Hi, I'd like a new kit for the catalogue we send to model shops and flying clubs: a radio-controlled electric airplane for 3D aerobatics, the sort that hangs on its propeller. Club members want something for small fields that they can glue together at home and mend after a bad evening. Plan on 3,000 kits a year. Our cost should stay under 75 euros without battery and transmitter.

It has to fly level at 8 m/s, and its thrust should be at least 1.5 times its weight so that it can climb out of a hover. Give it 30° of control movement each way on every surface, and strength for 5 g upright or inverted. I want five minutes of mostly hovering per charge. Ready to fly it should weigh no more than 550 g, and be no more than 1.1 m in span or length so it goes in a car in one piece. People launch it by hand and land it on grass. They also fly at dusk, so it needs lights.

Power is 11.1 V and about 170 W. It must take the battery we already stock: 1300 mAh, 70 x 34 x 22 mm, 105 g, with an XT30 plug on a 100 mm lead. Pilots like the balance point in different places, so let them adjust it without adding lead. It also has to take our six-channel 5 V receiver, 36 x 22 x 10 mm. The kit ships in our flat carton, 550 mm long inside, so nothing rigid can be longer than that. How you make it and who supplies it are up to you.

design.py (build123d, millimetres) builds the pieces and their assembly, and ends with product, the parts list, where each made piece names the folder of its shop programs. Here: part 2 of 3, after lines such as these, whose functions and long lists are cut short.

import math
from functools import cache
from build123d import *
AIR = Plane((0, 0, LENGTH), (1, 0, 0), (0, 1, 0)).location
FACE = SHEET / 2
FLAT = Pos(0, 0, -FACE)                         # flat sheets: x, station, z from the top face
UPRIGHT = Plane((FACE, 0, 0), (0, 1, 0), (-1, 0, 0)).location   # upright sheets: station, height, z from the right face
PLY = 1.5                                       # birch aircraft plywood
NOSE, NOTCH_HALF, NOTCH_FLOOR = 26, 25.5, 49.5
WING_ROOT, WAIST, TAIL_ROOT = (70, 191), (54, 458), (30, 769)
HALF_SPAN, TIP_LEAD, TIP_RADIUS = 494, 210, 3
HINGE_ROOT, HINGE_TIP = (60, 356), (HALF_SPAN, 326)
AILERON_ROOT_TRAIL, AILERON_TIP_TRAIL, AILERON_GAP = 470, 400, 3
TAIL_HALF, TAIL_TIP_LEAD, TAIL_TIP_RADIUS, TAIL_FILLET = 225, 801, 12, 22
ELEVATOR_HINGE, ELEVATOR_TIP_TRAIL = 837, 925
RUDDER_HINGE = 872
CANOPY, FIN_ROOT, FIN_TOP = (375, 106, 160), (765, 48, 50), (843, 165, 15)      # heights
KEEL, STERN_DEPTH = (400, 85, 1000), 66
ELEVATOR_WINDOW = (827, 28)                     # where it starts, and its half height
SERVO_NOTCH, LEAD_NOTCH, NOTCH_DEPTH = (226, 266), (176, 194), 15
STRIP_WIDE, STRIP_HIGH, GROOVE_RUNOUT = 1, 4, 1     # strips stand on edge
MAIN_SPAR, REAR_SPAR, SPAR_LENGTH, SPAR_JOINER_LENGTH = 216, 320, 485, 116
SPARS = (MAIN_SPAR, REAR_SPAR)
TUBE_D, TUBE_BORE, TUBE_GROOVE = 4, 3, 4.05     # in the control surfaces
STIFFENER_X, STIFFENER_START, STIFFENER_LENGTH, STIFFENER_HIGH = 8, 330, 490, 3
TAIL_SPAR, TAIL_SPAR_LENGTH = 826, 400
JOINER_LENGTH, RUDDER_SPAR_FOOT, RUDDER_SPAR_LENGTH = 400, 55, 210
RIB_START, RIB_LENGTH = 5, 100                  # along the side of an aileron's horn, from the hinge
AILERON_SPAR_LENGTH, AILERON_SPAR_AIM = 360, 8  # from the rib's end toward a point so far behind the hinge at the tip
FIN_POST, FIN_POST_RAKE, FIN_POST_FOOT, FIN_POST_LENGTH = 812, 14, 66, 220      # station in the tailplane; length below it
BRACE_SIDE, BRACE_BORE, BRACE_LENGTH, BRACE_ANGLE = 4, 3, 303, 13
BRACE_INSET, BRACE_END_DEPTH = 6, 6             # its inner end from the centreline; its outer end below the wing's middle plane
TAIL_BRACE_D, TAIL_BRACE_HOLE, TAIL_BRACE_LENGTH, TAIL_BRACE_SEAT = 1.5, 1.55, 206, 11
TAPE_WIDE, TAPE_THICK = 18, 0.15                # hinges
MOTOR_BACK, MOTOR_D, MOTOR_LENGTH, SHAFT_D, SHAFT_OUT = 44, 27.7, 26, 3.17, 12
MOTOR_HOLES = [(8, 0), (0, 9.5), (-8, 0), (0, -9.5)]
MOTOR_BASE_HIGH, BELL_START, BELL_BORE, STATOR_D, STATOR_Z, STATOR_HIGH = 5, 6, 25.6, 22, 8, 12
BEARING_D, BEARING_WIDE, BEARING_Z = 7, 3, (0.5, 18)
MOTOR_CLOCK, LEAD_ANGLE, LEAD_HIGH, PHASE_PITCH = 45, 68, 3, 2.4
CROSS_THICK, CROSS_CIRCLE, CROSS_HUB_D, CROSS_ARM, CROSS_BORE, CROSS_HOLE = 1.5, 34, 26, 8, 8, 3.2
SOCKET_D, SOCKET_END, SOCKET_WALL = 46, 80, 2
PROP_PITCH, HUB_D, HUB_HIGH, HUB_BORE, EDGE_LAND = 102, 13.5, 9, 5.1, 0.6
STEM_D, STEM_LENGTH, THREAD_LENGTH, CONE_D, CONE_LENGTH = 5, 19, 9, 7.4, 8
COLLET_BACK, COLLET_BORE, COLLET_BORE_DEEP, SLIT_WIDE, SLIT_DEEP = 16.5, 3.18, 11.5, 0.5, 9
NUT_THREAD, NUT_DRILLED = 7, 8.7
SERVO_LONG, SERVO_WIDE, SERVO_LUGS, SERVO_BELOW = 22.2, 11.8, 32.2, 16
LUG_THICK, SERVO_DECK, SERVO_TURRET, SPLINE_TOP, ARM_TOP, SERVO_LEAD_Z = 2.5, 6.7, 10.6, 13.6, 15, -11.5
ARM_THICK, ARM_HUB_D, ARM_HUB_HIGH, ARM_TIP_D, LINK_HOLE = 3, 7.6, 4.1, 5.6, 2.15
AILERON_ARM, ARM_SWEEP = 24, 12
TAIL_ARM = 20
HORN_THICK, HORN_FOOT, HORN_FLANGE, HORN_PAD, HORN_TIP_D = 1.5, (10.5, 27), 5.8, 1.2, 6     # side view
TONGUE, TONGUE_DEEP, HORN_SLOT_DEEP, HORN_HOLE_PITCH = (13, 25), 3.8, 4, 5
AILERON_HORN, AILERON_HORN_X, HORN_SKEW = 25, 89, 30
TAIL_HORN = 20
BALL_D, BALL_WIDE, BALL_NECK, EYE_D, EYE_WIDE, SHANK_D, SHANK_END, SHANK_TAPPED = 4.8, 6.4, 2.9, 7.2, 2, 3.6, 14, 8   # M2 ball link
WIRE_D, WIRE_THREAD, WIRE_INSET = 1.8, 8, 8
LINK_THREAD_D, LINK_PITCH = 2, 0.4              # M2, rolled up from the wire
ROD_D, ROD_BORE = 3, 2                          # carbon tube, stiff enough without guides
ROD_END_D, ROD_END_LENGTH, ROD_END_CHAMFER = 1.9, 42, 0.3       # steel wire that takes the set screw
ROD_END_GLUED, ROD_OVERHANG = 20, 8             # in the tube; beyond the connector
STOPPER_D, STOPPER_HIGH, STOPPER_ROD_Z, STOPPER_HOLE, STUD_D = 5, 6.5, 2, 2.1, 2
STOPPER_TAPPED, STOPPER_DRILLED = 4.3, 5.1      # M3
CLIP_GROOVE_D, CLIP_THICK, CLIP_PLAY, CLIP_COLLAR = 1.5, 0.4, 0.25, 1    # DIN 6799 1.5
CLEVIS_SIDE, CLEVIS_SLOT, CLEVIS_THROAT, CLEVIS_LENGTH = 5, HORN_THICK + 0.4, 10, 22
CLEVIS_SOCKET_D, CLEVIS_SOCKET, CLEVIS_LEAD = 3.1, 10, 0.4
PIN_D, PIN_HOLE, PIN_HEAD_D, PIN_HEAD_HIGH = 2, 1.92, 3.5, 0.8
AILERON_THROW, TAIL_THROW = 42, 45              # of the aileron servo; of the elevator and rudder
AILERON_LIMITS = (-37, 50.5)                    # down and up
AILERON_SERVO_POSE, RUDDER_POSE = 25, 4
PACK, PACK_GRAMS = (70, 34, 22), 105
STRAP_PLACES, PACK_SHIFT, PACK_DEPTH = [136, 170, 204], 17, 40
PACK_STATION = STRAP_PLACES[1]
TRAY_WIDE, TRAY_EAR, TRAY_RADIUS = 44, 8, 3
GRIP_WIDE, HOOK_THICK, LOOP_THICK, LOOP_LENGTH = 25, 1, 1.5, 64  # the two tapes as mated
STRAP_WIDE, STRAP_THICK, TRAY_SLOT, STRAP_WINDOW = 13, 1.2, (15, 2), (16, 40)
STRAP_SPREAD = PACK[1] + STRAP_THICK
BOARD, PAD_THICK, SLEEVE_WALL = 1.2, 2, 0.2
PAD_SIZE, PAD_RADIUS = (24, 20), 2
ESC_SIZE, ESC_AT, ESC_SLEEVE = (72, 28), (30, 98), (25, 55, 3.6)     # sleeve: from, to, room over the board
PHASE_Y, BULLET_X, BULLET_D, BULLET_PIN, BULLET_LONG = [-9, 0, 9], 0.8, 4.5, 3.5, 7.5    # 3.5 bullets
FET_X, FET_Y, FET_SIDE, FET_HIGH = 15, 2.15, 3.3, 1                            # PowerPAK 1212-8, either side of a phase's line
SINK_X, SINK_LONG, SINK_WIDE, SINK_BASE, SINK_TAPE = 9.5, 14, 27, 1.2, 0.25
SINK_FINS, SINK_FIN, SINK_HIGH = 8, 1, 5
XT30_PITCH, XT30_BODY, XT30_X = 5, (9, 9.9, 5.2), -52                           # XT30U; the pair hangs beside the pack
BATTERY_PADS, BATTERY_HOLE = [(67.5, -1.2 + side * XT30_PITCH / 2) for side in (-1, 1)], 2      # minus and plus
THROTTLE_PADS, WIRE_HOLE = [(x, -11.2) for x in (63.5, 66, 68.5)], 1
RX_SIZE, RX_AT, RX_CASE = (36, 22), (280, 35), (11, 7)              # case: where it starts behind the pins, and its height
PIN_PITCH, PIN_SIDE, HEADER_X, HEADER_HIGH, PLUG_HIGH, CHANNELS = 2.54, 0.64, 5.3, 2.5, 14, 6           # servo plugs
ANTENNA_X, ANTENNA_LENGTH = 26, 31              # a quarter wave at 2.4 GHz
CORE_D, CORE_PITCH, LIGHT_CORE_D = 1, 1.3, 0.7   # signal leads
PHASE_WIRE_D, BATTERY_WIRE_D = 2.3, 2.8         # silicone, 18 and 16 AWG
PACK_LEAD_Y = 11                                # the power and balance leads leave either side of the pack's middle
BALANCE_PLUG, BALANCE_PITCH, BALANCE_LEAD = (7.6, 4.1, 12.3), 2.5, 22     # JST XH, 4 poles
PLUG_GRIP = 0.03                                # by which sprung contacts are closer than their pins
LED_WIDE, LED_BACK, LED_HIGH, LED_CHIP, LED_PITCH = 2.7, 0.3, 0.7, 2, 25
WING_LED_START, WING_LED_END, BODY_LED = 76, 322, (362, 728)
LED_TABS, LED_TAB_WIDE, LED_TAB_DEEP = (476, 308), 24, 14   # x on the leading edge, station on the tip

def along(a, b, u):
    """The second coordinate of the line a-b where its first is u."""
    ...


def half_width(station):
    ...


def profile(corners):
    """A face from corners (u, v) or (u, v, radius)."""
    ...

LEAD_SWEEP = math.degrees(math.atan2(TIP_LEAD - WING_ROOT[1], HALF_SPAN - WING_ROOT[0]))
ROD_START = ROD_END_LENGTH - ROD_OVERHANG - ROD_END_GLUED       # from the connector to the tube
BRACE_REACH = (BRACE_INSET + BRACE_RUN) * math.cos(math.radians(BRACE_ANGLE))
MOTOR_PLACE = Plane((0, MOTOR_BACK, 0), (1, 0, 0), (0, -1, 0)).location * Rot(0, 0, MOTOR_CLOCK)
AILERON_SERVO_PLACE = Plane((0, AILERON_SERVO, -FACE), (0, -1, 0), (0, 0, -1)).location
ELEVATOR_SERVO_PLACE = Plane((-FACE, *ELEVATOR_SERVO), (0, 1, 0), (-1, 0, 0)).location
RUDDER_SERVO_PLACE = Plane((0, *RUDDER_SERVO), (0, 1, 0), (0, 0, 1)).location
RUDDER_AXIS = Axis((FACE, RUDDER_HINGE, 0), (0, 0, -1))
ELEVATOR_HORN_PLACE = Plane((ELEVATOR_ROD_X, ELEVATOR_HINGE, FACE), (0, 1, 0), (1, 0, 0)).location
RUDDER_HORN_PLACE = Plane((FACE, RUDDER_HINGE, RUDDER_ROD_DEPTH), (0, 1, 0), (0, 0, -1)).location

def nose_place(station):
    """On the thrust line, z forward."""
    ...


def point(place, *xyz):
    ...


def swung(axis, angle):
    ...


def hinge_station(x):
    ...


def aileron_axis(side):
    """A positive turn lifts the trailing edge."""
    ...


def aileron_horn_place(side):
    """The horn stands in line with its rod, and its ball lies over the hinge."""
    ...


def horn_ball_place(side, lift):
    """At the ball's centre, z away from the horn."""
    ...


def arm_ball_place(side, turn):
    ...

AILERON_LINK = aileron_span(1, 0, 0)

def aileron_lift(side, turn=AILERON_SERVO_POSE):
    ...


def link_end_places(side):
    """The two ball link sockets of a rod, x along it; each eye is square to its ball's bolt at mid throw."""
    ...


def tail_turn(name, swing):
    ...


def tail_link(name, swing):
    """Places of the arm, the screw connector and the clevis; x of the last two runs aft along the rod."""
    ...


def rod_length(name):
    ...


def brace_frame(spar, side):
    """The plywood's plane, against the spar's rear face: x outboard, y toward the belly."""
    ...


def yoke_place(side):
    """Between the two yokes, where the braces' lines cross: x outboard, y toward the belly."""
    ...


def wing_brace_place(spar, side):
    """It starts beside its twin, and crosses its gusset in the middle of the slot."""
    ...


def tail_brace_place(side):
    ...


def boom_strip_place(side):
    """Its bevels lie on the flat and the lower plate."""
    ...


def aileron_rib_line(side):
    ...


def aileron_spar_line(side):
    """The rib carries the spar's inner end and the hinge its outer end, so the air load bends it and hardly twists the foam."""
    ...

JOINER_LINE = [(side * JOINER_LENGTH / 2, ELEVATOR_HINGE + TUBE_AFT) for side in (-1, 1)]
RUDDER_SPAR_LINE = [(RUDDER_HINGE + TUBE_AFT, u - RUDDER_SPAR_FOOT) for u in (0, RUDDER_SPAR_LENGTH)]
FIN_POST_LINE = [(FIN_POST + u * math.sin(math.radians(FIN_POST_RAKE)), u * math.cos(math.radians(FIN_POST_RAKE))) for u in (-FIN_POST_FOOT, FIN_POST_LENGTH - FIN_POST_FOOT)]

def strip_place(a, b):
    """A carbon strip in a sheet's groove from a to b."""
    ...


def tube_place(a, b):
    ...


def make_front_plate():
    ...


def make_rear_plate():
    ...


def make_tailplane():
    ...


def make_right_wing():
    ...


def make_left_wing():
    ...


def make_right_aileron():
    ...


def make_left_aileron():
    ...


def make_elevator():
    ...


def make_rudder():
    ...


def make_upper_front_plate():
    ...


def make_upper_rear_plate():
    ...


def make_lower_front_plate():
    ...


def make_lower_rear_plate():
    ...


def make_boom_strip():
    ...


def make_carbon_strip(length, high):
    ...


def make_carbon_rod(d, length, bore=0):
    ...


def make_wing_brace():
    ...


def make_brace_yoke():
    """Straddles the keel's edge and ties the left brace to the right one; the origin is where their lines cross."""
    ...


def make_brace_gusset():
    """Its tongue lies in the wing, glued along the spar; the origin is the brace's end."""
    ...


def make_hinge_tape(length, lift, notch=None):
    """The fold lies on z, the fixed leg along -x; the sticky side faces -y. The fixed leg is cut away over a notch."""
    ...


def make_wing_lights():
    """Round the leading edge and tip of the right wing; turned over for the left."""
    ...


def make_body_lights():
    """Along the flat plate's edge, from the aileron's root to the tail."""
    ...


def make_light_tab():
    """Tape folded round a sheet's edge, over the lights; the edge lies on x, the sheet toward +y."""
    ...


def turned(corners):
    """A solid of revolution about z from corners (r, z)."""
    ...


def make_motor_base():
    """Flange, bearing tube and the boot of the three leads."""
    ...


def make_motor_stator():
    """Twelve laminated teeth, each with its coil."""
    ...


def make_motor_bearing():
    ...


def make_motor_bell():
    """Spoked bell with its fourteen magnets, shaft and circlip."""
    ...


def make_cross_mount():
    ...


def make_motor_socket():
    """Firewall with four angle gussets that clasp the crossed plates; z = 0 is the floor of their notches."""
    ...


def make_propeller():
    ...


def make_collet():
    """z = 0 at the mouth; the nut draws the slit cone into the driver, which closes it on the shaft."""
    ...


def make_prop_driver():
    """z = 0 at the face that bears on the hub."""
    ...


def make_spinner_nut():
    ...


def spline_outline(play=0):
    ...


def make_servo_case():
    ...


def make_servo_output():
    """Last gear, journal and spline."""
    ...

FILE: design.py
def servo_arm(radius, angles):
    """z = 0 under the blades; the hub and its spline hang below."""
    hub, tip = ARM_HUB_D / 2, ARM_TIP_D / 2
    with BuildPart() as arm:
        with BuildSketch():
            Circle(hub)
            for angle in angles:
                add(Rot(0, 0, angle) * profile([(0, -hub + 0.3), (radius, -tip), (radius, tip), (0, hub - 0.3)]))
                with PolarLocations(radius, 1, angle):
                    Circle(tip)
                for k in range(2):
                    with PolarLocations(radius - k * HORN_HOLE_PITCH, 1, angle):
                        Circle(LINK_HOLE / 2, mode=Mode.SUBTRACT)
        extrude(amount=ARM_THICK)
        Cylinder(hub - 0.3, ARM_HUB_HIGH - ARM_THICK, align=(Align.CENTER, Align.CENTER, Align.MAX))
        extrude(Pos(0, 0, ARM_THICK - ARM_TOP + SPLINE_TOP) * spline_outline(0.02), -ARM_HUB_HIGH, mode=Mode.SUBTRACT)
        Hole(LINK_HOLE / 2)
    return arm.part


def make_aileron_arm():
    return servo_arm(AILERON_ARM, (90 - ARM_SWEEP, ARM_SWEEP - 90))


def make_tail_arm():
    return servo_arm(TAIL_ARM, (0,))


def horn(high):
    """y = 0 is its seat on the foam; its holes stand over the hinge, at x = 0."""
    (toe, heel), tip = HORN_FOOT, HORN_TIP_D / 2
    with BuildPart() as part:
        with BuildSketch():
            add(profile([(toe, 0), (TONGUE[0], 0), (TONGUE[0], -TONGUE_DEEP, 0.8), (TONGUE[1], -TONGUE_DEEP, 0.8), (TONGUE[1], 0), (heel, 0), (heel, HORN_PAD),
                         (heel - 4, HORN_PAD + 3, 5), (tip - 1, high + tip, tip), (-tip, high + tip, tip - 0.2), (-tip, high - HORN_HOLE_PITCH - 2, 4), (toe, HORN_PAD + 2, 2)]))
            with Locations((0, high), (0, high - HORN_HOLE_PITCH)):
                Circle(LINK_HOLE / 2, mode=Mode.SUBTRACT)
        extrude(amount=HORN_THICK / 2, both=True)
        with Locations((toe, 0, 0)):
            Box(heel - toe, HORN_PAD, HORN_FLANGE, align=(Align.MIN, Align.MIN, Align.CENTER))
    return part.part


def make_aileron_horn():
    return horn(AILERON_HORN)


def make_tail_horn():
    return horn(TAIL_HORN)


def make_link_ball():
    with BuildPart() as ball:
        Sphere(BALL_D / 2)
        Cylinder(BALL_NECK / 2, BALL_WIDE)
        Hole(1.03)
    return ball.part


def make_link_socket():
    with BuildPart() as socket:
        Cylinder(EYE_D / 2, EYE_WIDE)
        with BuildSketch(Plane.YZ.offset(EYE_D / 2 - 0.6)):
            Circle(EYE_WIDE / 2 - 0.05)
        with BuildSketch(Plane.YZ.offset(SHANK_END - SHANK_TAPPED)):
            Circle(SHANK_D / 2)
        loft()
        with BuildSketch(Plane.YZ.offset(SHANK_END - SHANK_TAPPED)):
            Circle(SHANK_D / 2)
            Circle(LINK_THREAD_D / 2, mode=Mode.SUBTRACT)
        extrude(amount=SHANK_TAPPED)
        Sphere(BALL_D / 2 + 0.02, mode=Mode.SUBTRACT)
    return socket.part


WIRE_LENGTH = round(AILERON_LINK - 2 * WIRE_INSET)


def make_aileron_rod():
    with BuildPart() as rod:
        Cylinder(WIRE_D / 2, WIRE_LENGTH, align=(Align.CENTER, Align.CENTER, Align.MIN))
        with Locations((0, 0, 0), (0, 0, WIRE_LENGTH - WIRE_THREAD)):
            Cylinder(LINK_THREAD_D / 2, WIRE_THREAD, align=(Align.CENTER, Align.CENTER, Align.MIN))
    return rod.part


def make_rod_end():
    with BuildPart() as wire:
        Cylinder(ROD_END_D / 2, ROD_END_LENGTH, align=(Align.CENTER, Align.CENTER, Align.MIN))
        chamfer(wire.edges().filter_by(GeomType.CIRCLE), ROD_END_CHAMFER)
    return wire.part


def clip_depth(grip):
    """From a stud's shoulder to the far face of its clip."""
    return grip + CLIP_PLAY + CLIP_THICK


def clipped_stud(grip):
    """Corners (r, z) of a stud with a clip groove, from its end up to its shoulder at z = 0."""
    r, groove, low = STUD_D / 2, CLIP_GROOVE_D / 2, -clip_depth(grip)
    end, high = low - CLIP_COLLAR, low + CLIP_THICK + 0.05
    return [(0, end), (r - 0.2, end), (r, end + 0.2), (r, low), (groove, low), (groove, high), (r, high), (r, 0)]


def make_rod_connector():
    """Swivels in the servo arm on its stud; a set screw clamps the rod's steel end in the cross hole."""
    r, floor = STOPPER_D / 2, STOPPER_HIGH - STOPPER_DRILLED
    with BuildPart() as connector:
        add(turned([*clipped_stud(ARM_THICK), (r, 0), (r, STOPPER_HIGH), (1.5, STOPPER_HIGH),
                    (1.5, STOPPER_HIGH - STOPPER_TAPPED), (1.25, STOPPER_HIGH - STOPPER_TAPPED), (1.25, floor), (0, floor - 0.75)]))
        with Locations((0, 0, STOPPER_ROD_Z)):
            Cylinder(STOPPER_HOLE / 2, STOPPER_D, rotation=(0, 90, 0), mode=Mode.SUBTRACT)
    return connector.part


def make_clevis():
    """The pin lies on z, the rod comes from -x."""
    with BuildPart() as clevis:
        with BuildSketch():
            Rectangle(CLEVIS_LENGTH, CLEVIS_SIDE, align=(Align.MAX, Align.CENTER))
            Circle(CLEVIS_SIDE / 2)
            Circle(PIN_HOLE / 2, mode=Mode.SUBTRACT)
        extrude(amount=CLEVIS_SIDE / 2, both=True)
        Box(2 * CLEVIS_THROAT, CLEVIS_SIDE, CLEVIS_SLOT, mode=Mode.SUBTRACT)
        with Locations(Plane.ZY.offset(CLEVIS_LENGTH)):
            CounterSinkHole(CLEVIS_SOCKET_D / 2, CLEVIS_SOCKET_D / 2 + CLEVIS_LEAD, CLEVIS_SOCKET, 90)
    return clevis.part


# ---------------------------------------------------------------- battery and boards

TRAY_MIDDLE = (STRAP_PLACES[0] + STRAP_PLACES[-1]) / 2
TRAY_LONG = STRAP_PLACES[-1] - STRAP_PLACES[0] + 2 * PACK_SHIFT + LOOP_LENGTH
CHANNEL_Y = [(k - (CHANNELS - 1) / 2) * PIN_PITCH for k in range(CHANNELS)]
FET_PLACES = {side: [(FET_X, y + side * FET_Y) for y in PHASE_Y] for side in (1, -1)}       # high side, low side


def make_battery_tray():
    """Two ears stop against the flat plate and set its depth."""
    with BuildPart() as tray:
        with BuildSketch():
            RectangleRounded(TRAY_LONG, TRAY_WIDE, TRAY_RADIUS)
            with Locations(*[(s - TRAY_MIDDLE, 0) for s in (STRAP_PLACES[0], STRAP_PLACES[-1])]):
                Rectangle(TRAY_EAR, PACK_DEPTH - FACE, align=(Align.CENTER, Align.MIN))
            with Locations(*[(s - TRAY_MIDDLE, 0) for s in STRAP_PLACES]):
                with GridLocations(1, STRAP_SPREAD, 1, 2):
                    SlotOverall(*TRAY_SLOT, mode=Mode.SUBTRACT)
        extrude(amount=PLY)
    return tray.part


def make_grip_tape(length, thick):
    with BuildPart() as tape:
        Box(length, GRIP_WIDE, thick, align=(Align.CENTER, Align.CENTER, Align.MIN))
    return tape.part


def make_battery():
    with BuildPart() as pack:
        Box(*PACK, align=(Align.CENTER, Align.CENTER, Align.MIN))
        fillet(pack.edges(), 2)
    return pack.part


def make_battery_strap():
    """Round the pack and the tray, in a window of the foam."""
    high = PACK[2] + LOOP_THICK + HOOK_THICK + PLY
    with BuildPart() as strap:
        with BuildSketch(Plane.YZ):
            with Locations((0, PACK[2] - high / 2)):
                RectangleRounded(PACK[1] + 2 * STRAP_THICK, high + 2 * STRAP_THICK, 0.4 + STRAP_THICK)
                RectangleRounded(PACK[1], high, 0.4, mode=Mode.SUBTRACT)
        extrude(amount=STRAP_WIDE / 2, both=True)
    return strap.part


def make_speed_controller():
    with BuildPart() as board:
        with BuildSketch():
            RectangleRounded(*ESC_SIZE, 1, align=(Align.MIN, Align.CENTER))
            for d, places in ((BATTERY_HOLE, BATTERY_PADS), (WIRE_HOLE, THROTTLE_PADS)):
                with Locations(*places):
                    Circle(d / 2, mode=Mode.SUBTRACT)
        extrude(amount=BOARD)
    return board.part


def make_fet():
    with BuildPart() as fet:
        Box(FET_SIDE, FET_SIDE, FET_HIGH, align=(Align.CENTER, Align.CENTER, Align.MIN))
    return fet.part


def make_sink_tape():
    with BuildPart() as tape:
        Box(SINK_LONG, SINK_WIDE, SINK_TAPE, align=(Align.MIN, Align.CENTER, Align.MIN))
    return tape.part


def sink_section():
    """Corners (y, z) of the base and its fins."""
    pitch, half = (SINK_WIDE - SINK_FIN) / (SINK_FINS - 1), SINK_WIDE / 2
    fins = [k * pitch - half for k in range(SINK_FINS)]
    comb = [corner for y in fins for corner in ((y, SINK_BASE), (y, SINK_HIGH), (y + SINK_FIN, SINK_HIGH), (y + SINK_FIN, SINK_BASE))]
    return [(half, 0), *comb[-2:0:-1], (-half, 0)]


def make_heat_sink():
    """Its fins lie along the propeller's wash, outside the sleeve."""
    with BuildPart() as sink:
        with BuildSketch(Plane.YZ):
            add(profile(sink_section()))
        extrude(amount=SINK_LONG)
    return sink.part


def make_receiver():
    """Its pins stand on the bare end of the board; the bind button and the lamp are in the case's lid."""
    (long, wide), (start, high) = RX_SIZE, RX_CASE
    with BuildPart() as receiver:
        with BuildSketch():
            RectangleRounded(long, wide, 1.5, align=(Align.MIN, Align.CENTER))
        extrude(amount=BOARD + HEADER_HIGH)
        with BuildSketch(Plane.XY.offset(BOARD + HEADER_HIGH)):
            with Locations((start, 0)):
                RectangleRounded(long - start, wide, 1.5, align=(Align.MIN, Align.CENTER))
        extrude(amount=high - BOARD - HEADER_HIGH)
        with BuildSketch(Plane.XY.offset(BOARD + HEADER_HIGH)):
            with Locations((HEADER_X, 0)):
                with GridLocations(PIN_PITCH, PIN_PITCH, 3, CHANNELS):
                    Rectangle(PIN_SIDE, PIN_SIDE)
        extrude(amount=6)
        for y, d in ((-6, 3.5), (6, 2)):
            with Locations((long - 5, y, high)):
                Cylinder(d / 2, 1)
    return receiver.part


def make_sleeve(size, sleeve):
    start, end, room = sleeve
    half, w = size[1] / 2, SLEEVE_WALL
    with BuildPart() as tube:
        with BuildSketch(Plane.YZ.offset(start)):
            add(profile([(-half - w, -w), (half + w, -w), (half + w, BOARD + room + w, 1 + w), (-half - w, BOARD + room + w, 1 + w)]))
            add(profile([(-half, 0), (half, 0), (half, BOARD + room, 1), (-half, BOARD + room, 1)]), mode=Mode.SUBTRACT)
        extrude(amount=end - start)
    return tube.part


def make_board_pad():
    with BuildPart() as pad:
        with BuildSketch():
            RectangleRounded(*PAD_SIZE, PAD_RADIUS)
        extrude(amount=PAD_THICK)
    return pad.part


def make_bullet_socket():
    """Along x, with a solder flat that lies on its pad."""
    with BuildPart() as socket:
        with BuildSketch(Plane.YZ):
            with Locations((0, BULLET_D / 2)):
                Circle(BULLET_D / 2)
            Rectangle(3, 0.6, align=(Align.CENTER, Align.MIN))
        extrude(amount=BULLET_LONG)
        with BuildSketch(Plane.YZ):
            with Locations((0, BULLET_D / 2)):
                Circle(BULLET_PIN / 2)
        extrude(amount=BULLET_LONG - 1.5, mode=Mode.SUBTRACT)
    return socket.part


def make_bullet_plug():
    pin = (BULLET_PIN + PLUG_GRIP) / 2
    with BuildPart() as plug:
        add(turned([(0, -BULLET_LONG), (BULLET_D / 2 - 0.6, -BULLET_LONG), (BULLET_D / 2, 2 - BULLET_LONG), (BULLET_D / 2, 0), (pin, 0), (pin, 4.8), (pin - 0.6, 5.5), (0, 5.5)]))
    return plug.part


def xt30_key(wide, high):
    """The keyed section: square on the plus side, chamfered on the minus side."""
    w, h, c = wide / 2, high / 2, high / 3
    return Plane.YZ.location * profile([(w, -h), (w, h), (c - w, h), (-w, h - c), (-w, c - h), (c - w, -h)])


def make_battery_socket():
    """On the controller's lead; x = 0 at its mouth."""
    long, wide, high = XT30_BODY
    with BuildPart() as socket:
        extrude(xt30_key(wide, high), -long)
        extrude(xt30_key(wide - 1.4, high - 1.4), -6, mode=Mode.SUBTRACT)
    return socket.part


def make_battery_plug():
    """x = 0 at its shoulder."""
    long, wide, high = XT30_BODY
    with BuildPart() as plug:
        extrude(xt30_key(wide, high - 0.2), long)
        extrude(xt30_key(wide - 1.4 + PLUG_GRIP, high - 1.4 + PLUG_GRIP), -5.5)
    return plug.part


def make_balance_plug():
    """x = 0 where the wires enter."""
    long, wide, high = BALANCE_PLUG
    with BuildPart() as plug:
        Box(long, wide, high, align=(Align.MIN, Align.CENTER, Align.CENTER))
        with Locations(*[(0, wide / 2, side * 1.5 * BALANCE_PITCH) for side in (1, -1)]):
            Box(long - 1, 0.6, 1, align=(Align.MIN, Align.MIN, Align.CENTER))
        with Locations(*[(long, 0, (k - 1.5) * BALANCE_PITCH) for k in range(4)]):
            Box(long - 2, 1, 1, align=(Align.MAX, Align.CENTER, Align.CENTER), mode=Mode.SUBTRACT)
    return plug.part


def make_servo_plug():
    """Three sockets; two chamfered corners mark the signal end."""
    w, h = 1.5 * PIN_PITCH + 0.1, PIN_PITCH / 2 - 0.04
    with BuildPart() as plug:
        extrude(profile([(-w, -h), (w - 0.5, -h), (w, 0.5 - h), (w, h - 0.5), (w - 0.5, h), (-w, h)]), PLUG_HIGH)
        with BuildSketch():
            with GridLocations(PIN_PITCH, 1, 3, 1):
                Rectangle(PIN_SIDE - PLUG_GRIP, PIN_SIDE - PLUG_GRIP)
        extrude(amount=7, mode=Mode.SUBTRACT)
    return plug.part


# ---------------------------------------------------------------- screws, nuts, pins

def make_screw(d, length, head_d, head_high, tapping=False):
    """Pan head with a cross recess; z = 0 under the head."""
    r = d / 2
    tip = [(0.1 * d, -length), (r, 0.8 * d - length)] if tapping else [(0.76 * r, -length), (r, 0.12 * d - length)]
    with BuildPart() as screw:
        add(turned([(0, -length), *tip, (r, 0), (head_d / 2, 0), (head_d / 2, head_high, 0.55 * head_high), (0, head_high)]))
        for turn in (0, 90):
            with Locations((0, 0, head_high)):
                Box(0.5 * head_d, 0.18 * d, 1.1 * head_high, rotation=(0, 0, turn), mode=Mode.SUBTRACT)
    return screw.part


def make_button_screw():
    with BuildPart() as screw:
        add(turned([(0, -5), (1.15, -5), (1.5, -4.65), (1.5, 0), (2.85, 0), (2.85, 1.65, 1.4), (0, 1.65)]))
        with BuildSketch(Plane.XY.offset(1.65)):
            RegularPolygon(1, 6, major_radius=False)
        extrude(amount=-1, mode=Mode.SUBTRACT)
    return screw.part


def make_arm_screw():
    with BuildPart() as screw:
        add(turned([(0, -6), (0.76, -6), (1, -5.76), (1, 0), (1.9, 0), (1.9, 2, 0.2), (0, 2)]))
        with BuildSketch(Plane.XY.offset(2)):
            RegularPolygon(0.75, 6, major_radius=False)
        extrude(amount=-1, mode=Mode.SUBTRACT)
    return screw.part


def make_set_screw():
    with BuildPart() as screw:
        add(turned([(0, -3), (1.15, -3), (1.5, -2.65), (1.5, 0), (0, 0)]))
        with BuildSketch():
            RegularPolygon(0.75, 6, major_radius=False)
        extrude(amount=-1.2, mode=Mode.SUBTRACT)
    return screw.part


def make_lock_nut():
    with BuildPart() as nut:
        with BuildSketch():
            RegularPolygon(2, 6, major_radius=False)
        extrude(amount=1.6)
        Cylinder(1.9, 2.2, align=(Align.CENTER, Align.CENTER, Align.MIN))
        Hole(1)
    return nut.part


def make_e_clip():
    with BuildPart() as clip:
        with BuildSketch():
            Circle(2)
            Circle(CLIP_GROOVE_D / 2, mode=Mode.SUBTRACT)
            Rectangle(2, 1.28, align=(Align.MIN, Align.CENTER), mode=Mode.SUBTRACT)
        extrude(amount=CLIP_THICK)
    return clip.part


def make_clevis_pin():
    """z = 0 under the head."""
    with BuildPart() as pin:
        add(turned([(0, -CLEVIS_SIDE), (PIN_D / 2 - 0.3, -CLEVIS_SIDE), (PIN_D / 2, 0.3 - CLEVIS_SIDE), (PIN_D / 2, 0), (PIN_HEAD_D / 2, 0), (PIN_HEAD_D / 2, PIN_HEAD_HIGH), (0, PIN_HEAD_HIGH)]))
    return pin.part


# ---------------------------------------------------------------- assembly

SIDES = (1, -1)
TAILS = ("elevator", "rudder")
BOARD_STAND = FACE + PAD_THICK + SLEEVE_WALL
ESC_PLACE = Plane((*ESC_AT, BOARD_STAND), (0, 1, 0), (0, 0, 1)).location
RX_PLACE = Plane((FACE + PAD_THICK, *RX_AT), (0, 1, 0), (1, 0, 0)).location
TRAY_PLACE = Plane((-FACE, TRAY_MIDDLE, PACK_DEPTH), (0, 1, 0), (-1, 0, 0)).location
PACK_PLACE = TRAY_PLACE * Pos(PACK_STATION - TRAY_MIDDLE, 0, PLY + HOOK_THICK + LOOP_THICK)
XT30_PLACE = Plane((XT30_X, sum(LEAD_NOTCH) / 2, NOTCH_DEPTH + 2 * XT30_BODY[0] - 2), (0, 0, 1), (1, 0, 0)).location
TURNED_OVER = {1: Location(), -1: Rot(0, 180, 0)}


def aileron_tape_place(side):
    axis, root = aileron_axis(side), HINGE_ROOT[0] + AILERON_GAP + 2
    x = root if side < 0 else HALF_SPAN - 2
    start = Vector(side * x, hinge_station(x), -FACE)
    return Plane(start, Vector(0, 0, -1).cross(axis.direction), axis.direction).location


def light_tab_places():
    x, station = LED_TABS
    lead = Pos(x, along(WING_ROOT, (HALF_SPAN, TIP_LEAD), x), 0) * Rot(0, 0, LEAD_SWEEP)
    return [TURNED_OVER[side] * place for side in SIDES for place in (lead, Pos(HALF_SPAN, station, 0) * Rot(0, 0, 90))]


if __name__ == "__main__":
    servo_places = [AILERON_SERVO_PLACE, ELEVATOR_SERVO_PLACE, RUDDER_SERVO_PLACE]
    links = [tail_link("elevator", 0), tail_link("rudder", RUDDER_POSE)]
    arms = [AILERON_SERVO_PLACE * Rot(0, 0, AILERON_SERVO_POSE), links[0][0], links[1][0]]
    lifted = {side: swung(aileron_axis(side), aileron_lift(side)) for side in SIDES}
    ruddered = swung(RUDDER_AXIS, RUDDER_POSE)
    balls = [place for side in SIDES for place in (arm_ball_place(side, AILERON_SERVO_POSE), horn_ball_place(side, aileron_lift(side)))]
    ball_seats = [ARM_THICK, HORN_THICK] * len(SIDES)
    link_ends = [place for side in SIDES for place in link_end_places(side)]
    aileron_tape = HALF_SPAN - HINGE_ROOT[0] - AILERON_GAP - 4
    tape_foot = STERN_DEPTH - 2
    rudder_tape, tape_notch = tape_foot + FIN_TOP[1] - 2, [tape_foot + side * (ELEVATOR_WINDOW[1] + 1) for side in (-1, 1)]
    spanwise, lengthwise = Rot(0, 90, 0), Rot(0, 0, 90)
    under_arm, on_board = Pos(0, 0, ARM_TOP - ARM_THICK), Pos(0, 0, BOARD)

    spar, spar_joiner, aileron_rib = (make_carbon_strip(length, STRIP_HIGH) for length in (SPAR_LENGTH, SPAR_JOINER_LENGTH, RIB_LENGTH))
    stiffener, aileron_spar = make_carbon_strip(STIFFENER_LENGTH, STIFFENER_HIGH), make_carbon_rod(TUBE_D, AILERON_SPAR_LENGTH, TUBE_BORE)
    wing_brace, tail_brace = make_wing_brace(), make_carbon_rod(TAIL_BRACE_D, TAIL_BRACE_LENGTH)
    yoke, gusset, boom = make_brace_yoke(), make_brace_gusset(), make_boom_strip()
    servo_case, servo_output, tail_arm = make_servo_case(), make_servo_output(), make_tail_arm()
    aileron_horn, tail_horn, aileron_rod = make_aileron_horn(), make_tail_horn(), make_aileron_rod()
    link_ball, link_socket, lock_nut = make_link_ball(), make_link_socket(), make_lock_nut()
    connector, set_screw, e_clip, clevis, clevis_pin = make_rod_connector(), make_set_screw(), make_e_clip(), make_clevis(), make_clevis_pin()
    rod_end, bearing, board_pad, fet = make_rod_end(), make_motor_bearing(), make_board_pad(), make_fet()
    bullet_socket, bullet_plug, servo_plug = make_bullet_socket(), make_bullet_plug(), make_servo_plug()
    wing_lights, body_lights, light_tab = make_wing_lights(), make_body_lights(), make_light_tab()
    motor_screw, link_screw = make_button_screw(), make_screw(2, 12, 4, 1.6)
    mount_screw, arm_screw = make_screw(2.9, 9.5, 5.5, 2.4, tapping=True), make_arm_screw()

    assembly = Compound(children=[
        AIR * FLAT * make_front_plate(),  # Front plate-1
        AIR * FLAT * make_rear_plate(),  # Rear plate-1
        AIR * FLAT * make_tailplane(),  # Tailplane-1
        AIR * FLAT * make_right_wing(),  # Right wing-1
        AIR * FLAT * make_left_wing(),  # Left wing-1
        AIR * lifted[1] * FLAT * make_right_aileron(),  # Right aileron-1
        AIR * lifted[-1] * FLAT * make_left_aileron(),  # Left aileron-1
        AIR * FLAT * make_elevator(),  # Elevator-1
        AIR * ruddered * UPRIGHT * make_rudder(),  # Rudder-1
        AIR * UPRIGHT * make_upper_front_plate(),  # Upper front plate-1
        AIR * UPRIGHT * make_upper_rear_plate(),  # Upper rear plate-1
        AIR * UPRIGHT * make_lower_front_plate(),  # Lower front plate-1
        AIR * UPRIGHT * make_lower_rear_plate(),  # Lower rear plate-1
        *[AIR * boom_strip_place(side) * boom for side in SIDES],  # Boom strip
        *[AIR * Pos(side * SPAR_LENGTH / 2, MAIN_SPAR, FACE) * spar for side in SIDES],  # Main spar
        *[AIR * Pos(side * SPAR_LENGTH / 2, REAR_SPAR, FACE) * spar for side in SIDES],  # Rear spar
        *[AIR * Pos(0, station + STRIP_WIDE, FACE) * spar_joiner for station in SPARS],  # Spar joiner
        *[AIR * Pos(side * STIFFENER_X, STIFFENER_START + STIFFENER_LENGTH / 2, FACE) * lengthwise * stiffener for side in SIDES],  # Stiffener
        AIR * Pos(0, TAIL_SPAR, FACE) * make_carbon_strip(TAIL_SPAR_LENGTH, STIFFENER_HIGH),  # Tail spar-1
        *[AIR * lifted[side] * FLAT * strip_place(*aileron_rib_line(side)) * aileron_rib for side in SIDES],  # Aileron rib
        *[AIR * lifted[side] * FLAT * tube_place(*aileron_spar_line(side)) * aileron_spar for side in SIDES],  # Aileron spar
        AIR * FLAT * tube_place(*JOINER_LINE) * make_carbon_rod(TUBE_D, JOINER_LENGTH, TUBE_BORE),  # Elevator joiner-1
        AIR * ruddered * UPRIGHT * tube_place(*RUDDER_SPAR_LINE) * make_carbon_rod(TUBE_D, RUDDER_SPAR_LENGTH, TUBE_BORE),  # Rudder spar-1
        AIR * UPRIGHT * strip_place(*FIN_POST_LINE) * make_carbon_strip(FIN_POST_LENGTH, STRIP_HIGH),  # Fin post-1
        *[AIR * yoke_place(side) * yoke for side in SIDES],  # Brace yoke
        *[AIR * brace_frame(station, side) * Pos(BRACE_REACH, BRACE_END_DEPTH, 0) * gusset for side in SIDES for station in SPARS],  # Brace gusset
        *[AIR * wing_brace_place(station, side) * wing_brace for side in SIDES for station in SPARS],  # Wing brace
        *[AIR * tail_brace_place(side) * tail_brace for side in SIDES],  # Tail brace
        AIR * aileron_tape_place(1) * make_hinge_tape(aileron_tape, aileron_lift(1)),  # Right aileron tape-1
        AIR * aileron_tape_place(-1) * make_hinge_tape(aileron_tape, aileron_lift(-1)),  # Left aileron tape-1
        AIR * Plane((TAIL_HALF - 1, ELEVATOR_HINGE, -FACE), (0, 1, 0), (-1, 0, 0)).location * make_hinge_tape(2 * TAIL_HALF - 2, 0),  # Elevator tape-1
        AIR * Plane((FACE, RUDDER_HINGE, tape_foot), (0, 1, 0), (0, 0, -1)).location * make_hinge_tape(rudder_tape, RUDDER_POSE, tape_notch),  # Rudder tape-1
        AIR * nose_place(NOTCH_FLOOR) * make_motor_socket(),  # Motor socket-1
        AIR * MOTOR_PLACE * Pos(0, 0, -CROSS_THICK) * make_cross_mount(),  # Cross mount-1
        *[AIR * MOTOR_PLACE * Pos(x, y, -CROSS_THICK) * Rot(180, 0, 0) * motor_screw for x, y in MOTOR_HOLES],  # Motor screw
        *[AIR * MOTOR_PLACE * Rot(0, 0, turn) * Pos(CROSS_CIRCLE / 2, 0, 0) * mount_screw for turn in range(0, 360, 90)],  # Mount screw
        AIR * MOTOR_PLACE * make_motor_base(),  # Motor base-1
        AIR * MOTOR_PLACE * make_motor_stator(),  # Motor stator-1
        *[AIR * MOTOR_PLACE * Pos(0, 0, z) * bearing for z in BEARING_Z],  # Motor bearing
        AIR * MOTOR_PLACE * make_motor_bell(),  # Motor bell-1
        AIR * nose_place(COLLET_BACK) * make_collet(),  # Collet-1
        AIR * nose_place(HUB_HIGH / 2) * make_prop_driver(),  # Prop driver-1
        AIR * nose_place(0) * make_propeller(),  # Propeller-1
        AIR * nose_place(-HUB_HIGH / 2) * make_spinner_nut(),  # Spinner nut-1
        AIR * servo_places[0] * servo_case,  # Aileron servo case-1
        AIR * arms[0] * servo_output,  # Aileron servo output-1
        *[AIR * place * servo_case for place in servo_places[1:]],  # Servo case
        *[AIR * place * servo_output for place in arms[1:]],  # Servo output
        AIR * arms[0] * under_arm * make_aileron_arm(),  # Aileron arm-1
        *[AIR * place * under_arm * tail_arm for place in arms[1:]],  # Tail arm
        *[AIR * place * Pos(0, 0, ARM_TOP) * arm_screw for place in arms],  # Arm screw

        *[AIR * lifted[side] * aileron_horn_place(side) * aileron_horn for side in SIDES],  # Aileron horn
        *[AIR * place * tail_horn for place in (ELEVATOR_HORN_PLACE, ruddered * RUDDER_HORN_PLACE)],  # Tail horn
        *[AIR * place * link_ball for place in balls],  # Link ball
        *[AIR * place * link_socket for place in link_ends],  # Link socket
        *[AIR * place * Pos(0, 0, BALL_WIDE / 2) * link_screw for place in balls],  # Link screw
        *[AIR * place * Pos(0, 0, -BALL_WIDE / 2 - seat) * Rot(180, 0, 0) * lock_nut for place, seat in zip(balls, ball_seats)],  # Link nut
        *[AIR * place * Pos((AILERON_LINK - WIRE_LENGTH) / 2, 0, 0) * spanwise * aileron_rod for place in link_ends[::2]],  # Aileron rod
        *[AIR * front * connector for _, front, _ in links],  # Rod connector
        *[AIR * front * Pos(0, 0, STOPPER_ROD_Z + ROD_END_D / 2 + 3) * set_screw for _, front, _ in links],  # Set screw
        *[AIR * front * Pos(0, 0, -clip_depth(ARM_THICK)) * e_clip for _, front, _ in links],  # Connector clip
        *[AIR * rear * clevis for _, _, rear in links],  # Clevis
        *[AIR * rear * Pos(0, 0, CLEVIS_SIDE / 2) * clevis_pin for _, _, rear in links],  # Clevis pin
        *[AIR * front * Pos(-ROD_OVERHANG, 0, STOPPER_ROD_Z) * spanwise * rod_end for _, front, _ in links],  # Rod end
        AIR * links[0][1] * Pos(ROD_START, 0, STOPPER_ROD_Z) * spanwise * make_carbon_rod(ROD_D, rod_length("elevator"), ROD_BORE),  # Elevator rod-1
        AIR * links[1][1] * Pos(ROD_START, 0, STOPPER_ROD_Z) * spanwise * make_carbon_rod(ROD_D, rod_length("rudder"), ROD_BORE),  # Rudder rod-1
        AIR * TRAY_PLACE * make_battery_tray(),  # Battery tray-1
        AIR * TRAY_PLACE * Pos(0, 0, PLY) * make_grip_tape(TRAY_LONG, HOOK_THICK),  # Hook tape-1
        AIR * PACK_PLACE * Pos(0, 0, -LOOP_THICK) * make_grip_tape(LOOP_LENGTH, LOOP_THICK),  # Loop tape-1
        AIR * PACK_PLACE * make_battery(),  # Battery-1
        AIR * PACK_PLACE * make_battery_strap(),  # Battery strap-1
        AIR * PACK_PLACE * Pos(PACK[0] / 2 + BALANCE_LEAD, PACK_LEAD_Y, PACK[2] / 2) * make_balance_plug(),  # Balance plug-1
        AIR * ESC_PLACE * make_speed_controller(),  # Speed controller-1
        AIR * ESC_PLACE * make_sleeve(ESC_SIZE, ESC_SLEEVE),  # Controller sleeve-1
        *[AIR * ESC_PLACE * on_board * Pos(x, y, 0) * fet for x, y in FET_PLACES[1]],  # High-side FET
        *[AIR * ESC_PLACE * on_board * Pos(x, y, 0) * fet for x, y in FET_PLACES[-1]],  # Low-side FET
        AIR * ESC_PLACE * on_board * Pos(SINK_X, 0, FET_HIGH) * make_sink_tape(),  # Sink tape-1
        AIR * ESC_PLACE * on_board * Pos(SINK_X, 0, FET_HIGH + SINK_TAPE) * make_heat_sink(),  # Heat sink-1
        *[AIR * ESC_PLACE * on_board * Pos(BULLET_X, y, 0) * bullet_socket for y in PHASE_Y],  # Bullet socket
        *[AIR * ESC_PLACE * on_board * Pos(BULLET_X, y, BULLET_D / 2) * spanwise * bullet_plug for y in PHASE_Y],  # Bullet plug
        AIR * XT30_PLACE * make_battery_socket(),  # Battery socket-1
        AIR * XT30_PLACE * make_battery_plug(),  # Battery plug-1
        AIR * RX_PLACE * make_receiver(),  # Receiver-1
        *[AIR * RX_PLACE * on_board * Pos(HEADER_X, y, HEADER_HIGH) * servo_plug for y in CHANNEL_Y],  # Servo plug
        *[AIR * place * Pos(0, 0, -PAD_THICK) * board_pad for place in (ESC_PLACE * Pos(sum(ESC_SLEEVE[:2]) / 2, 0, -SLEEVE_WALL), RX_PLACE * Pos(RX_SIZE[0] / 2, 0, 0))],  # Board pad
        *[AIR * TURNED_OVER[side] * wing_lights for side in SIDES],  # Wing LED strip
        *[AIR * TURNED_OVER[side] * body_lights for side in SIDES],  # Body LED strip
        *[AIR * place * light_tab for place in light_tab_places()],  # Light tab
    ])

    def at(*xyz):
        return [round(v, 3) for v in point(AIR, *xyz)]

    def way(*xyz):
        return [round(v, 5) for v in (point(AIR, *xyz) - AIR.position).normalized()]

    def copies(piece, *numbers):
        return [f"{piece}-{n}" for n in numbers]

    def hinge(name, on, axis, span=None, **more):
        return {"name": name, "type": "hinge", "on": on, "moves": name, "at": at(axis.position), "axis": way(axis.direction), **({"range": span} if span else {}), **more}

    def put(what, source=None, travel=20):
        return {"put": [what] if isinstance(what, str) else what, **({"from": source, "travel": travel} if source else {})}

    def z_of(place, sign=1):
        return way(Plane(place).z_dir * sign)

    def x_of(place, sign=1):
        return way(Plane(place).x_dir * sign)

    def lead(d, finish, *corners):
        """A wire along straight runs, with a round bend at each corner."""
        corners = [Vector(c) for c in corners]
        runs = [(b - a).normalized() for a, b in zip(corners, corners[1:])]
        through = [(corners[0], runs[0])]
        for corner, before, after in zip(corners[1:], runs, runs[1:]):
            back = 3.6 * d * math.tan(math.radians(before.get_angle(after)) / 2)
            through += [(corner - before * back, before), (corner + after * back, after)]
        through.append((corners[-1], runs[-1]))
        return {"d": d, "finish": finish, "through": [["frame", at(p), way(run)] for p, run in through]}

    def plug_end(channel, row, shift=0):
        """Where a wire enters its plug on the receiver; rows -1, 0, 1 are ground, 5 V and signal."""
        return point(RX_PLACE, HEADER_X + row * PIN_PITCH, CHANNEL_Y[channel - 1] + shift, BOARD + HEADER_HIGH + PLUG_HIGH)

    def signal_lead(channel, aft, x, route):
        """Three wires side by side. route gives the first corners of a row; they reach the plug running aft (1) or forward (-1)."""
        wires = []
        for row, finish in zip((-1, 0, 1), ("#5a3220 plastic", "red plastic", "orange plastic")):
            end, out = plug_end(channel, row), x + aft * row * CORE_PITCH
            wires.append(lead(CORE_D, finish, *route(row, row * CORE_PITCH), (out, end.Y - aft * 14, end.Z), (out, end.Y, end.Z), end))
        return wires

    def servo_exit(n, across):
        return point(servo_places[n - 1], -SERVO_WIDE / 2, across, SERVO_LEAD_Z)

    def throttle_route(row, p):
        pad = point(ESC_PLACE, *THROTTLE_PADS[1 - row], BOARD)
        return pad, (pad.X, pad.Y, 17 + p), (pad.X, WING_ROOT[1] + 40, 17 + p)

    def aileron_route(row, p):
        start, cross = servo_exit(1, p), SERVO_NOTCH[0] + 30 - p
        return start, (start.X, cross, start.Z), (20, cross, start.Z)

    def elevator_route(row, p):
        start = servo_exit(2, p)
        return start, start - Vector(0, 8, 0), (31, start.Y - 22, start.Z)

    def rudder_route(row, p):
        start = servo_exit(3, p)
        return start, start - Vector(0, 6 - p, 0), (30, start.Y - 12 + p, start.Z)

    def light_lead(side, start, cross, shift):
        """Two wires from a strip's end, under the flat plate and out to channel 5 or 6."""
        wires, forward = [], math.copysign(1, cross - start[1])
        for row, finish in ((-1, "black plastic"), (0, "red plastic")):
            end, p = plug_end(5 if side > 0 else 6, row, shift), (row + 0.5) * CORE_PITCH
            x, depth, out = side * start[0] + p, 6.5 + 2 * shift, 47 + p
            wires.append(lead(LIGHT_CORE_D, finish, (x, start[1], LED_WIDE / 2), (x, start[1], depth), (x, cross + side * forward * p, depth),
                              (out, cross + side * forward * p, depth), (out, cross + side * forward * p, end.Z), (out, end.Y, end.Z), end))
        return wires

    def phase_lead(k, finish):
        radial = nose_place(MOTOR_BACK - LEAD_HIGH) * Rot(0, 0, LEAD_ANGLE)
        end = point(ESC_PLACE, BULLET_X - BULLET_LONG, PHASE_Y[k], BOARD + BULLET_D / 2)
        start, bend = (point(radial, r, (k - 1) * PHASE_PITCH, 0) for r in (MOTOR_D / 2, SOCKET_D / 2 + 4))
        return lead(PHASE_WIRE_D, finish, start, bend, bend + Vector(0, 14, 0), end - Vector(0, 8, 0), end)

    def pigtail(side, finish):
        """From the controller through the keel's notch, which relieves it, to the socket on the pack's side."""
        start, end = point(ESC_PLACE, *BATTERY_PADS[side > 0], BOARD + BATTERY_WIRE_D / 2), point(XT30_PLACE, -XT30_BODY[0], side * XT30_PITCH / 2, 0)
        cross = (FACE + NOTCH_DEPTH) / 2
        return lead(BATTERY_WIRE_D, finish, start, (start.X, end.Y, cross), (end.X, end.Y, cross), end)

    def pack_lead(side, finish):
        """The pack's own lead, under 100 long. At its rearmost place the pack is turned round, lead forward."""
        start, end = point(PACK_PLACE, PACK[0] / 2, -PACK_LEAD_Y, (PACK[2] + side * XT30_PITCH) / 2), point(XT30_PLACE, XT30_BODY[0], side * XT30_PITCH / 2, 0)
        turn, depth = start.Y + 13 - side * XT30_PITCH / 2, start.Z + (1 + side) * 0.6 * BATTERY_WIRE_D
        return lead(BATTERY_WIRE_D, finish, start, (start.X, turn, start.Z), (end.X, turn, depth), (end.X, end.Y, depth), end)

    def balance_lead(k, finish):
        z = PACK[2] / 2 + (k - 1.5) * BALANCE_PITCH
        return lead(CORE_D, finish, point(PACK_PLACE, PACK[0] / 2, PACK_LEAD_Y, z), point(PACK_PLACE, PACK[0] / 2 + BALANCE_LEAD, PACK_LEAD_Y, z))

    TOP, BELLY, FRONT, BACK, RIGHT, LEFT = [0, -1, 0], [0, 1, 0], [0, 0, 1], [0, 0, -1], [1, 0, 0], [-1, 0, 0]
    MOTOR = "brushless outrunner motor 2212, 1400 rpm/V, 11.1 V, 205 W"
    SERVO = "micro servo 9 g, 5 V, 1.6 kgf cm"
    AILERON_SERVO_UNIT = "micro servo 14 g, metal gears, 5 V, 2.5 kgf cm"
    SERVOS = [("Aileron servo case-1", "Aileron servo output-1"), ("Servo case-1", "Servo output-1"), ("Servo case-2", "Servo output-2")]
    ADAPTER = "collet propeller adapter, 3.17 shaft, M5"
    BALL_LINK = "ball link M2, shank tapped M2"
    antenna = point(RX_PLACE, ANTENNA_X, 0, RX_CASE[1])
    wing_led = (WING_LED_START + 1, along(WING_ROOT, (HALF_SPAN, TIP_LEAD), WING_LED_START + 1) - 0.6)
    body_led = (half_width(BODY_LED[0] + 1) + 0.6, BODY_LED[0] + 1)

    def made(folder, material, finish, **more):
        return {"folder": folder, "material": material, "finish": finish, **more}

    def carbon(name, volume):
        return {"bought": f"pultruded carbon {name}", "material": "carbon fibre", "finish": "black plastic", "grams": round(volume * 0.0015, 1)}

    def strip(high, length):
        return carbon(f"strip {high} x {STRIP_WIDE} x {length}", high * STRIP_WIDE * length)

    def tube(d, bore, length):
        return carbon(f"tube {d} x {bore} x {length}", math.pi * (d ** 2 - bore ** 2) / 4 * length)

    def tape(length):
        return {"bought": f"glass-fibre hinge tape {TAPE_WIDE} wide", "material": "PET", "finish": "#eef0f0 plastic", "flexible": True, "grams": round(length * 0.0028, 1)}

    def tapped(d, pitch, a, b, male=False):
        return {"male": male, "d": d, "pitch": pitch, "from": list(a), "to": list(b)}

    def ball_steps(n):
        return [put(f"Link screw-{n}", z_of(balls[n - 1]), 14), put(f"Link nut-{n}", z_of(balls[n - 1], -1), 5)]

    def servo_steps(n, arm):
        return [put(list(SERVOS[n - 1])), put(arm, z_of(arms[n - 1])), put(f"Arm screw-{n}", z_of(arms[n - 1]))]

    def connector_steps(n):
        place = links[n - 1][1]
        return [put(f"Rod connector-{n}", z_of(place)), put(f"Connector clip-{n}", x_of(place, -1), 6)]

    def rod_steps(n, horn_side):
        """The rod is glued up on the bench and slid into its connector; the horn then goes between the clevis's cheeks into its slot."""
        name, (_, front, rear) = TAILS[n - 1], links[n - 1]
        return [{"group": f"{name} link", "steps": [put(f"{name.title()} rod-1"), put(f"Rod end-{n}", x_of(front, -1), 25), put(f"Clevis-{n}", x_of(front), 12)]},
                put(f"@{name} link", x_of(front), rod_length(name)), put(f"Tail horn-{n}", horn_side, 30), put(f"Clevis pin-{n}", z_of(rear), 10), put(f"Set screw-{n}", z_of(front), 8)]

    def aileron_steps(n, side):
        hand = ("Right", "Left")[n - 1]
        up, down = (way(point(lifted[side], 0, 0, z) - lifted[side].position) for z in (-1, 1))
        return [{"group": f"{hand} aileron", "steps": [put(f"{hand} aileron-1"), put(f"Aileron rib-{n}", down), put(f"Aileron spar-{n}", down)]},
                put(f"@{hand} aileron", BACK), put(f"{hand} aileron tape-1", TOP), put(f"Aileron horn-{n}", up)]

    def link_steps(n):
        hand, ends = ("right", "left")[n - 1], (2 * n - 1, 2 * n)
        return [{"group": f"{hand} link", "steps": [put(f"Aileron rod-{n}"), *[put([f"Link socket-{k}", f"Link ball-{k}"], x_of(link_ends[k - 1], -1), 10) for k in ends]]},
                put(f"@{hand} link", way(Plane(balls[ends[0] - 1]).z_dir + Plane(balls[ends[1] - 1]).z_dir)), *ball_steps(ends[0]), *ball_steps(ends[1])]

    FOAM = ["Front plate", "Rear plate", "Tailplane", "Right wing", "Left wing", "Right aileron", "Left aileron", "Elevator", "Rudder",
            "Upper front plate", "Upper rear plate", "Lower front plate", "Lower rear plate", "Boom strip"]
    FETS = [*copies("High-side FET", 1, 2, 3), *copies("Low-side FET", 1, 2, 3)]
    boom_strips, stiffeners = copies("Boom strip", 1, 2), copies("Stiffener", 1, 2)
    GLUED = {
        "Front plate-1": ["Rear plate-1", "Right wing-1", "Left wing-1", "Upper front plate-1", "Upper rear plate-1", "Lower front plate-1", *stiffeners, *boom_strips,
                          *copies("Main spar", 1, 2), *copies("Rear spar", 1, 2), *copies("Spar joiner", 1, 2), "Motor socket-1", "Aileron servo case-1", "Board pad-1", *copies("Body LED strip", 1, 2)],
        "Rear plate-1": ["Tailplane-1", "Upper rear plate-1", "Lower rear plate-1", *stiffeners, *boom_strips, *copies("Body LED strip", 1, 2)],
        "Tailplane-1": ["Upper rear plate-1", "Lower rear plate-1", *stiffeners, *boom_strips, "Tail spar-1", "Elevator tape-1", *copies("Tail brace", 1, 2)],
        "Right wing-1": ["Main spar-1", "Rear spar-1", *copies("Brace gusset", 1, 2), "Right aileron tape-1", "Wing LED strip-1", *copies("Light tab", 1, 2)],
        "Left wing-1": ["Main spar-2", "Rear spar-2", *copies("Brace gusset", 3, 4), "Left aileron tape-1", "Wing LED strip-2", *copies("Light tab", 3, 4)],
        "Spar joiner-1": copies("Main spar", 1, 2), "Spar joiner-2": copies("Rear spar", 1, 2),
        **{f"Brace gusset-{n}": [f"Wing brace-{n}", spar] for n, spar in enumerate(("Main spar-1", "Rear spar-1", "Main spar-2", "Rear spar-2"), 1)},
        "Brace yoke-1": ["Brace yoke-2", *copies("Wing brace", 1, 3)], "Brace yoke-2": copies("Wing brace", 2, 4),
        "Upper front plate-1": ["Upper rear plate-1", "Motor socket-1"],
        "Upper rear plate-1": ["Fin post-1", "Rudder tape-1"],
        "Lower front plate-1": ["Lower rear plate-1", "Motor socket-1", "Battery tray-1", *copies("Servo case", 1, 2), "Board pad-2", *copies("Brace yoke", 1, 2), *boom_strips],
        "Lower rear plate-1": ["Fin post-1", "Rudder tape-1", *copies("Tail brace", 1, 2), *boom_strips],
        **{f"{hand} aileron-1": [f"Aileron {piece}-{n}" for piece in ("horn", "rib", "spar")] + [f"{hand} aileron tape-1"] for n, hand in enumerate(("Right", "Left"), 1)},
        **{f"Aileron rib-{n}": [f"Aileron horn-{n}"] for n in (1, 2)},
        "Tail spar-1": copies("Tail brace", 1, 2),
        "Elevator-1": ["Elevator joiner-1", "Tail horn-1", "Elevator tape-1"], "Rudder-1": ["Rudder spar-1", "Tail horn-2", "Rudder tape-1"],
        "Elevator rod-1": ["Rod end-1", "Clevis-1"], "Rudder rod-1": ["Rod end-2", "Clevis-2"],
        "Aileron rod-1": copies("Link socket", 1, 2), "Aileron rod-2": copies("Link socket", 3, 4),
        "Hook tape-1": ["Battery tray-1"], "Loop tape-1": ["Battery-1"],
        "Controller sleeve-1": ["Board pad-1", "Speed controller-1"], "Sink tape-1": ["Heat sink-1", *FETS], "Receiver-1": ["Board pad-2"]}
    spline_thread = tapped(2, 0.4, (0, 0, SPLINE_TOP), (0, 0, SPLINE_TOP - 5))
    aileron_range = {side: [round(limit - aileron_lift(side), 1) for limit in AILERON_LIMITS] for side in SIDES}
    tail_range = {name: sorted(round(tail_turn(name, swing) - tail_turn(name, pose), 1) for swing in (-TAIL_THROW, TAIL_THROW)) for name, pose in zip(TAILS, (0, RUDDER_POSE))}

    product = {
        "name": "Flat foam 3D aerobatic RC airplane, 990 mm",
        "yearly": 3000,
        "balances": True,
        "stands": False,
        "pieces": {
            **{name: made(name.lower().replace(" ", "_"), "foam", "#f2f3f5 plastic") for name in FOAM},
            "Main spar": strip(STRIP_HIGH, SPAR_LENGTH), "Rear spar": strip(STRIP_HIGH, SPAR_LENGTH), "Spar joiner": strip(STRIP_HIGH, SPAR_JOINER_LENGTH),
            "Stiffener": strip(STIFFENER_HIGH, STIFFENER_LENGTH), "Tail spar": strip(STIFFENER_HIGH, TAIL_SPAR_LENGTH),
            "Aileron rib": strip(STRIP_HIGH, RIB_LENGTH), "Fin post": strip(STRIP_HIGH, FIN_POST_LENGTH),
            "Aileron spar": tube(TUBE_D, TUBE_BORE, AILERON_SPAR_LENGTH), "Elevator joiner": tube(TUBE_D, TUBE_BORE, JOINER_LENGTH), "Rudder spar": tube(TUBE_D, TUBE_BORE, RUDDER_SPAR_LENGTH),
            "Wing brace": carbon(f"square tube {BRACE_SIDE} x {BRACE_SIDE}, bore {BRACE_BORE}, {BRACE_LENGTH} long", wing_brace.volume),
            "Tail brace": carbon(f"rod {TAIL_BRACE_D} x {TAIL_BRACE_LENGTH}", tail_brace.volume),
            **{f"{name.title()} rod": tube(ROD_D, ROD_BORE, rod_length(name)) for name in TAILS},
            "Brace yoke": made("brace_yoke", "plywood", "plywood"),
            "Brace gusset": made("brace_gusset", "plywood", "plywood"),
            "Right aileron tape": tape(aileron_tape), "Left aileron tape": tape(aileron_tape), "Elevator tape": tape(2 * TAIL_HALF), "Rudder tape": tape(rudder_tape),
            "Motor socket": made("motor_socket", "PA6", "#dcdcde plastic"),
            "Cross mount": {"bought": "cross mount for a 2212 motor, holes on a 34 circle", "material": "aluminium", "finish": "aluminium", "grams": 2.4},
            "Motor screw": {"bought": "ISO7380 M3x5"},      # set with medium thread-locker, like the set screws
            "Mount screw": {"bought": "TAPPING 2.9x9.5"},
            "Motor base": {"bought": MOTOR, "material": "aluminium", "finish": "#3a3636 paint", "grams": 8, "threads": [tapped(3, 0.5, (x, y, 0), (x, y, MOTOR_BASE_HIGH)) for x, y in MOTOR_HOLES]},
            "Motor stator": {"bought": MOTOR, "material": "copper", "finish": "copper", "grams": 22},
            "Motor bearing": {"bought": MOTOR, "material": "steel", "finish": "steel", "grams": 0.5},
            "Motor bell": {"bought": MOTOR, "material": "steel", "finish": "#55504f paint", "grams": 19},
            "Collet": {"bought": ADAPTER, "material": "aluminium", "finish": "aluminium", "grams": 1.4,
                       "threads": [tapped(STEM_D, 0.8, (0, 0, CONE_LENGTH + STEM_LENGTH), (0, 0, CONE_LENGTH + STEM_LENGTH - THREAD_LENGTH), True)]},
            "Prop driver": {"bought": "prop driver of the " + ADAPTER, "material": "aluminium", "finish": "aluminium", "grams": 2.2},
            "Spinner nut": {"bought": "spinner nut of the " + ADAPTER, "material": "aluminium", "finish": "aluminium", "grams": 2, "threads": [tapped(STEM_D, 0.8, (0, 0, 0), (0, 0, NUT_THREAD))]},
            "Propeller": {"bought": "thin electric propeller 8 x 4 inch, rated 18,000 rpm, bore 5, balanced", "material": "PA6-GF30", "finish": "#25282a plastic", "grams": 7.5},
            "Aileron servo case": {"bought": AILERON_SERVO_UNIT, "material": "PC", "finish": "#14161e plastic", "grams": 12},
            "Aileron servo output": {"bought": AILERON_SERVO_UNIT, "material": "brass", "finish": "brass", "grams": 2, "threads": [spline_thread]},
            "Servo case": {"bought": SERVO, "material": "PC", "finish": "#14161e plastic", "grams": 8.6},
            "Servo output": {"bought": SERVO, "material": "acetal (POM)", "finish": "white plastic", "grams": 0.4, "threads": [spline_thread]},
            "Aileron arm": made("aileron_arm", "PA6-GF30", "white plastic"),
            "Tail arm": made("tail_arm", "PA6-GF30", "white plastic"),
            "Arm screw": {"bought": "ISO4762 M2x6"},
            "Aileron horn": made("aileron_horn", "PA6-GF30", "white plastic"),
            "Tail horn": made("tail_horn", "PA6-GF30", "white plastic"),
            "Link ball": {"bought": BALL_LINK, "material": "brass", "finish": "nickel", "grams": 0.4},
            "Link socket": {"bought": BALL_LINK, "material": "PA6", "finish": "white plastic", "grams": 0.15, "threads": [tapped(LINK_THREAD_D, LINK_PITCH, (SHANK_END, 0, 0), (SHANK_END - SHANK_TAPPED, 0, 0))]},
            "Link screw": {"bought": "ISO7045 M2x12"},
            "Link nut": {"bought": "ISO10511 M2"},
            "Aileron rod": made("aileron_rod", "stainless spring steel 301", "blackened steel",
                                threads=[tapped(LINK_THREAD_D, LINK_PITCH, (0, 0, a), (0, 0, b), True) for a, b in ((0, WIRE_THREAD), (WIRE_LENGTH, WIRE_LENGTH - WIRE_THREAD))]),
            "Rod end": made("rod_end", "stainless spring steel 301", "steel"),
            "Rod connector": {"bought": "pushrod connector, 2.1 cross hole, M3, 2 stud", "material": "brass", "finish": "brass", "grams": 0.8,
                              "threads": [tapped(3, 0.5, (0, 0, STOPPER_HIGH), (0, 0, STOPPER_HIGH - STOPPER_TAPPED))]},
            "Set screw": {"bought": "ISO4026 M3x3"},
            "Connector clip": {"bought": "DIN6799 1.5"},
            "Clevis": {"bought": "nylon clevis for a 3 mm carbon tube", "material": "PA6", "finish": "white plastic", "grams": 0.4},
            "Clevis pin": {"bought": "headed brass pin 2 x 5, sold with the clevis", "material": "brass", "finish": "brass", "grams": 0.2},
            "Battery tray": made("battery_tray", "plywood", "plywood"),
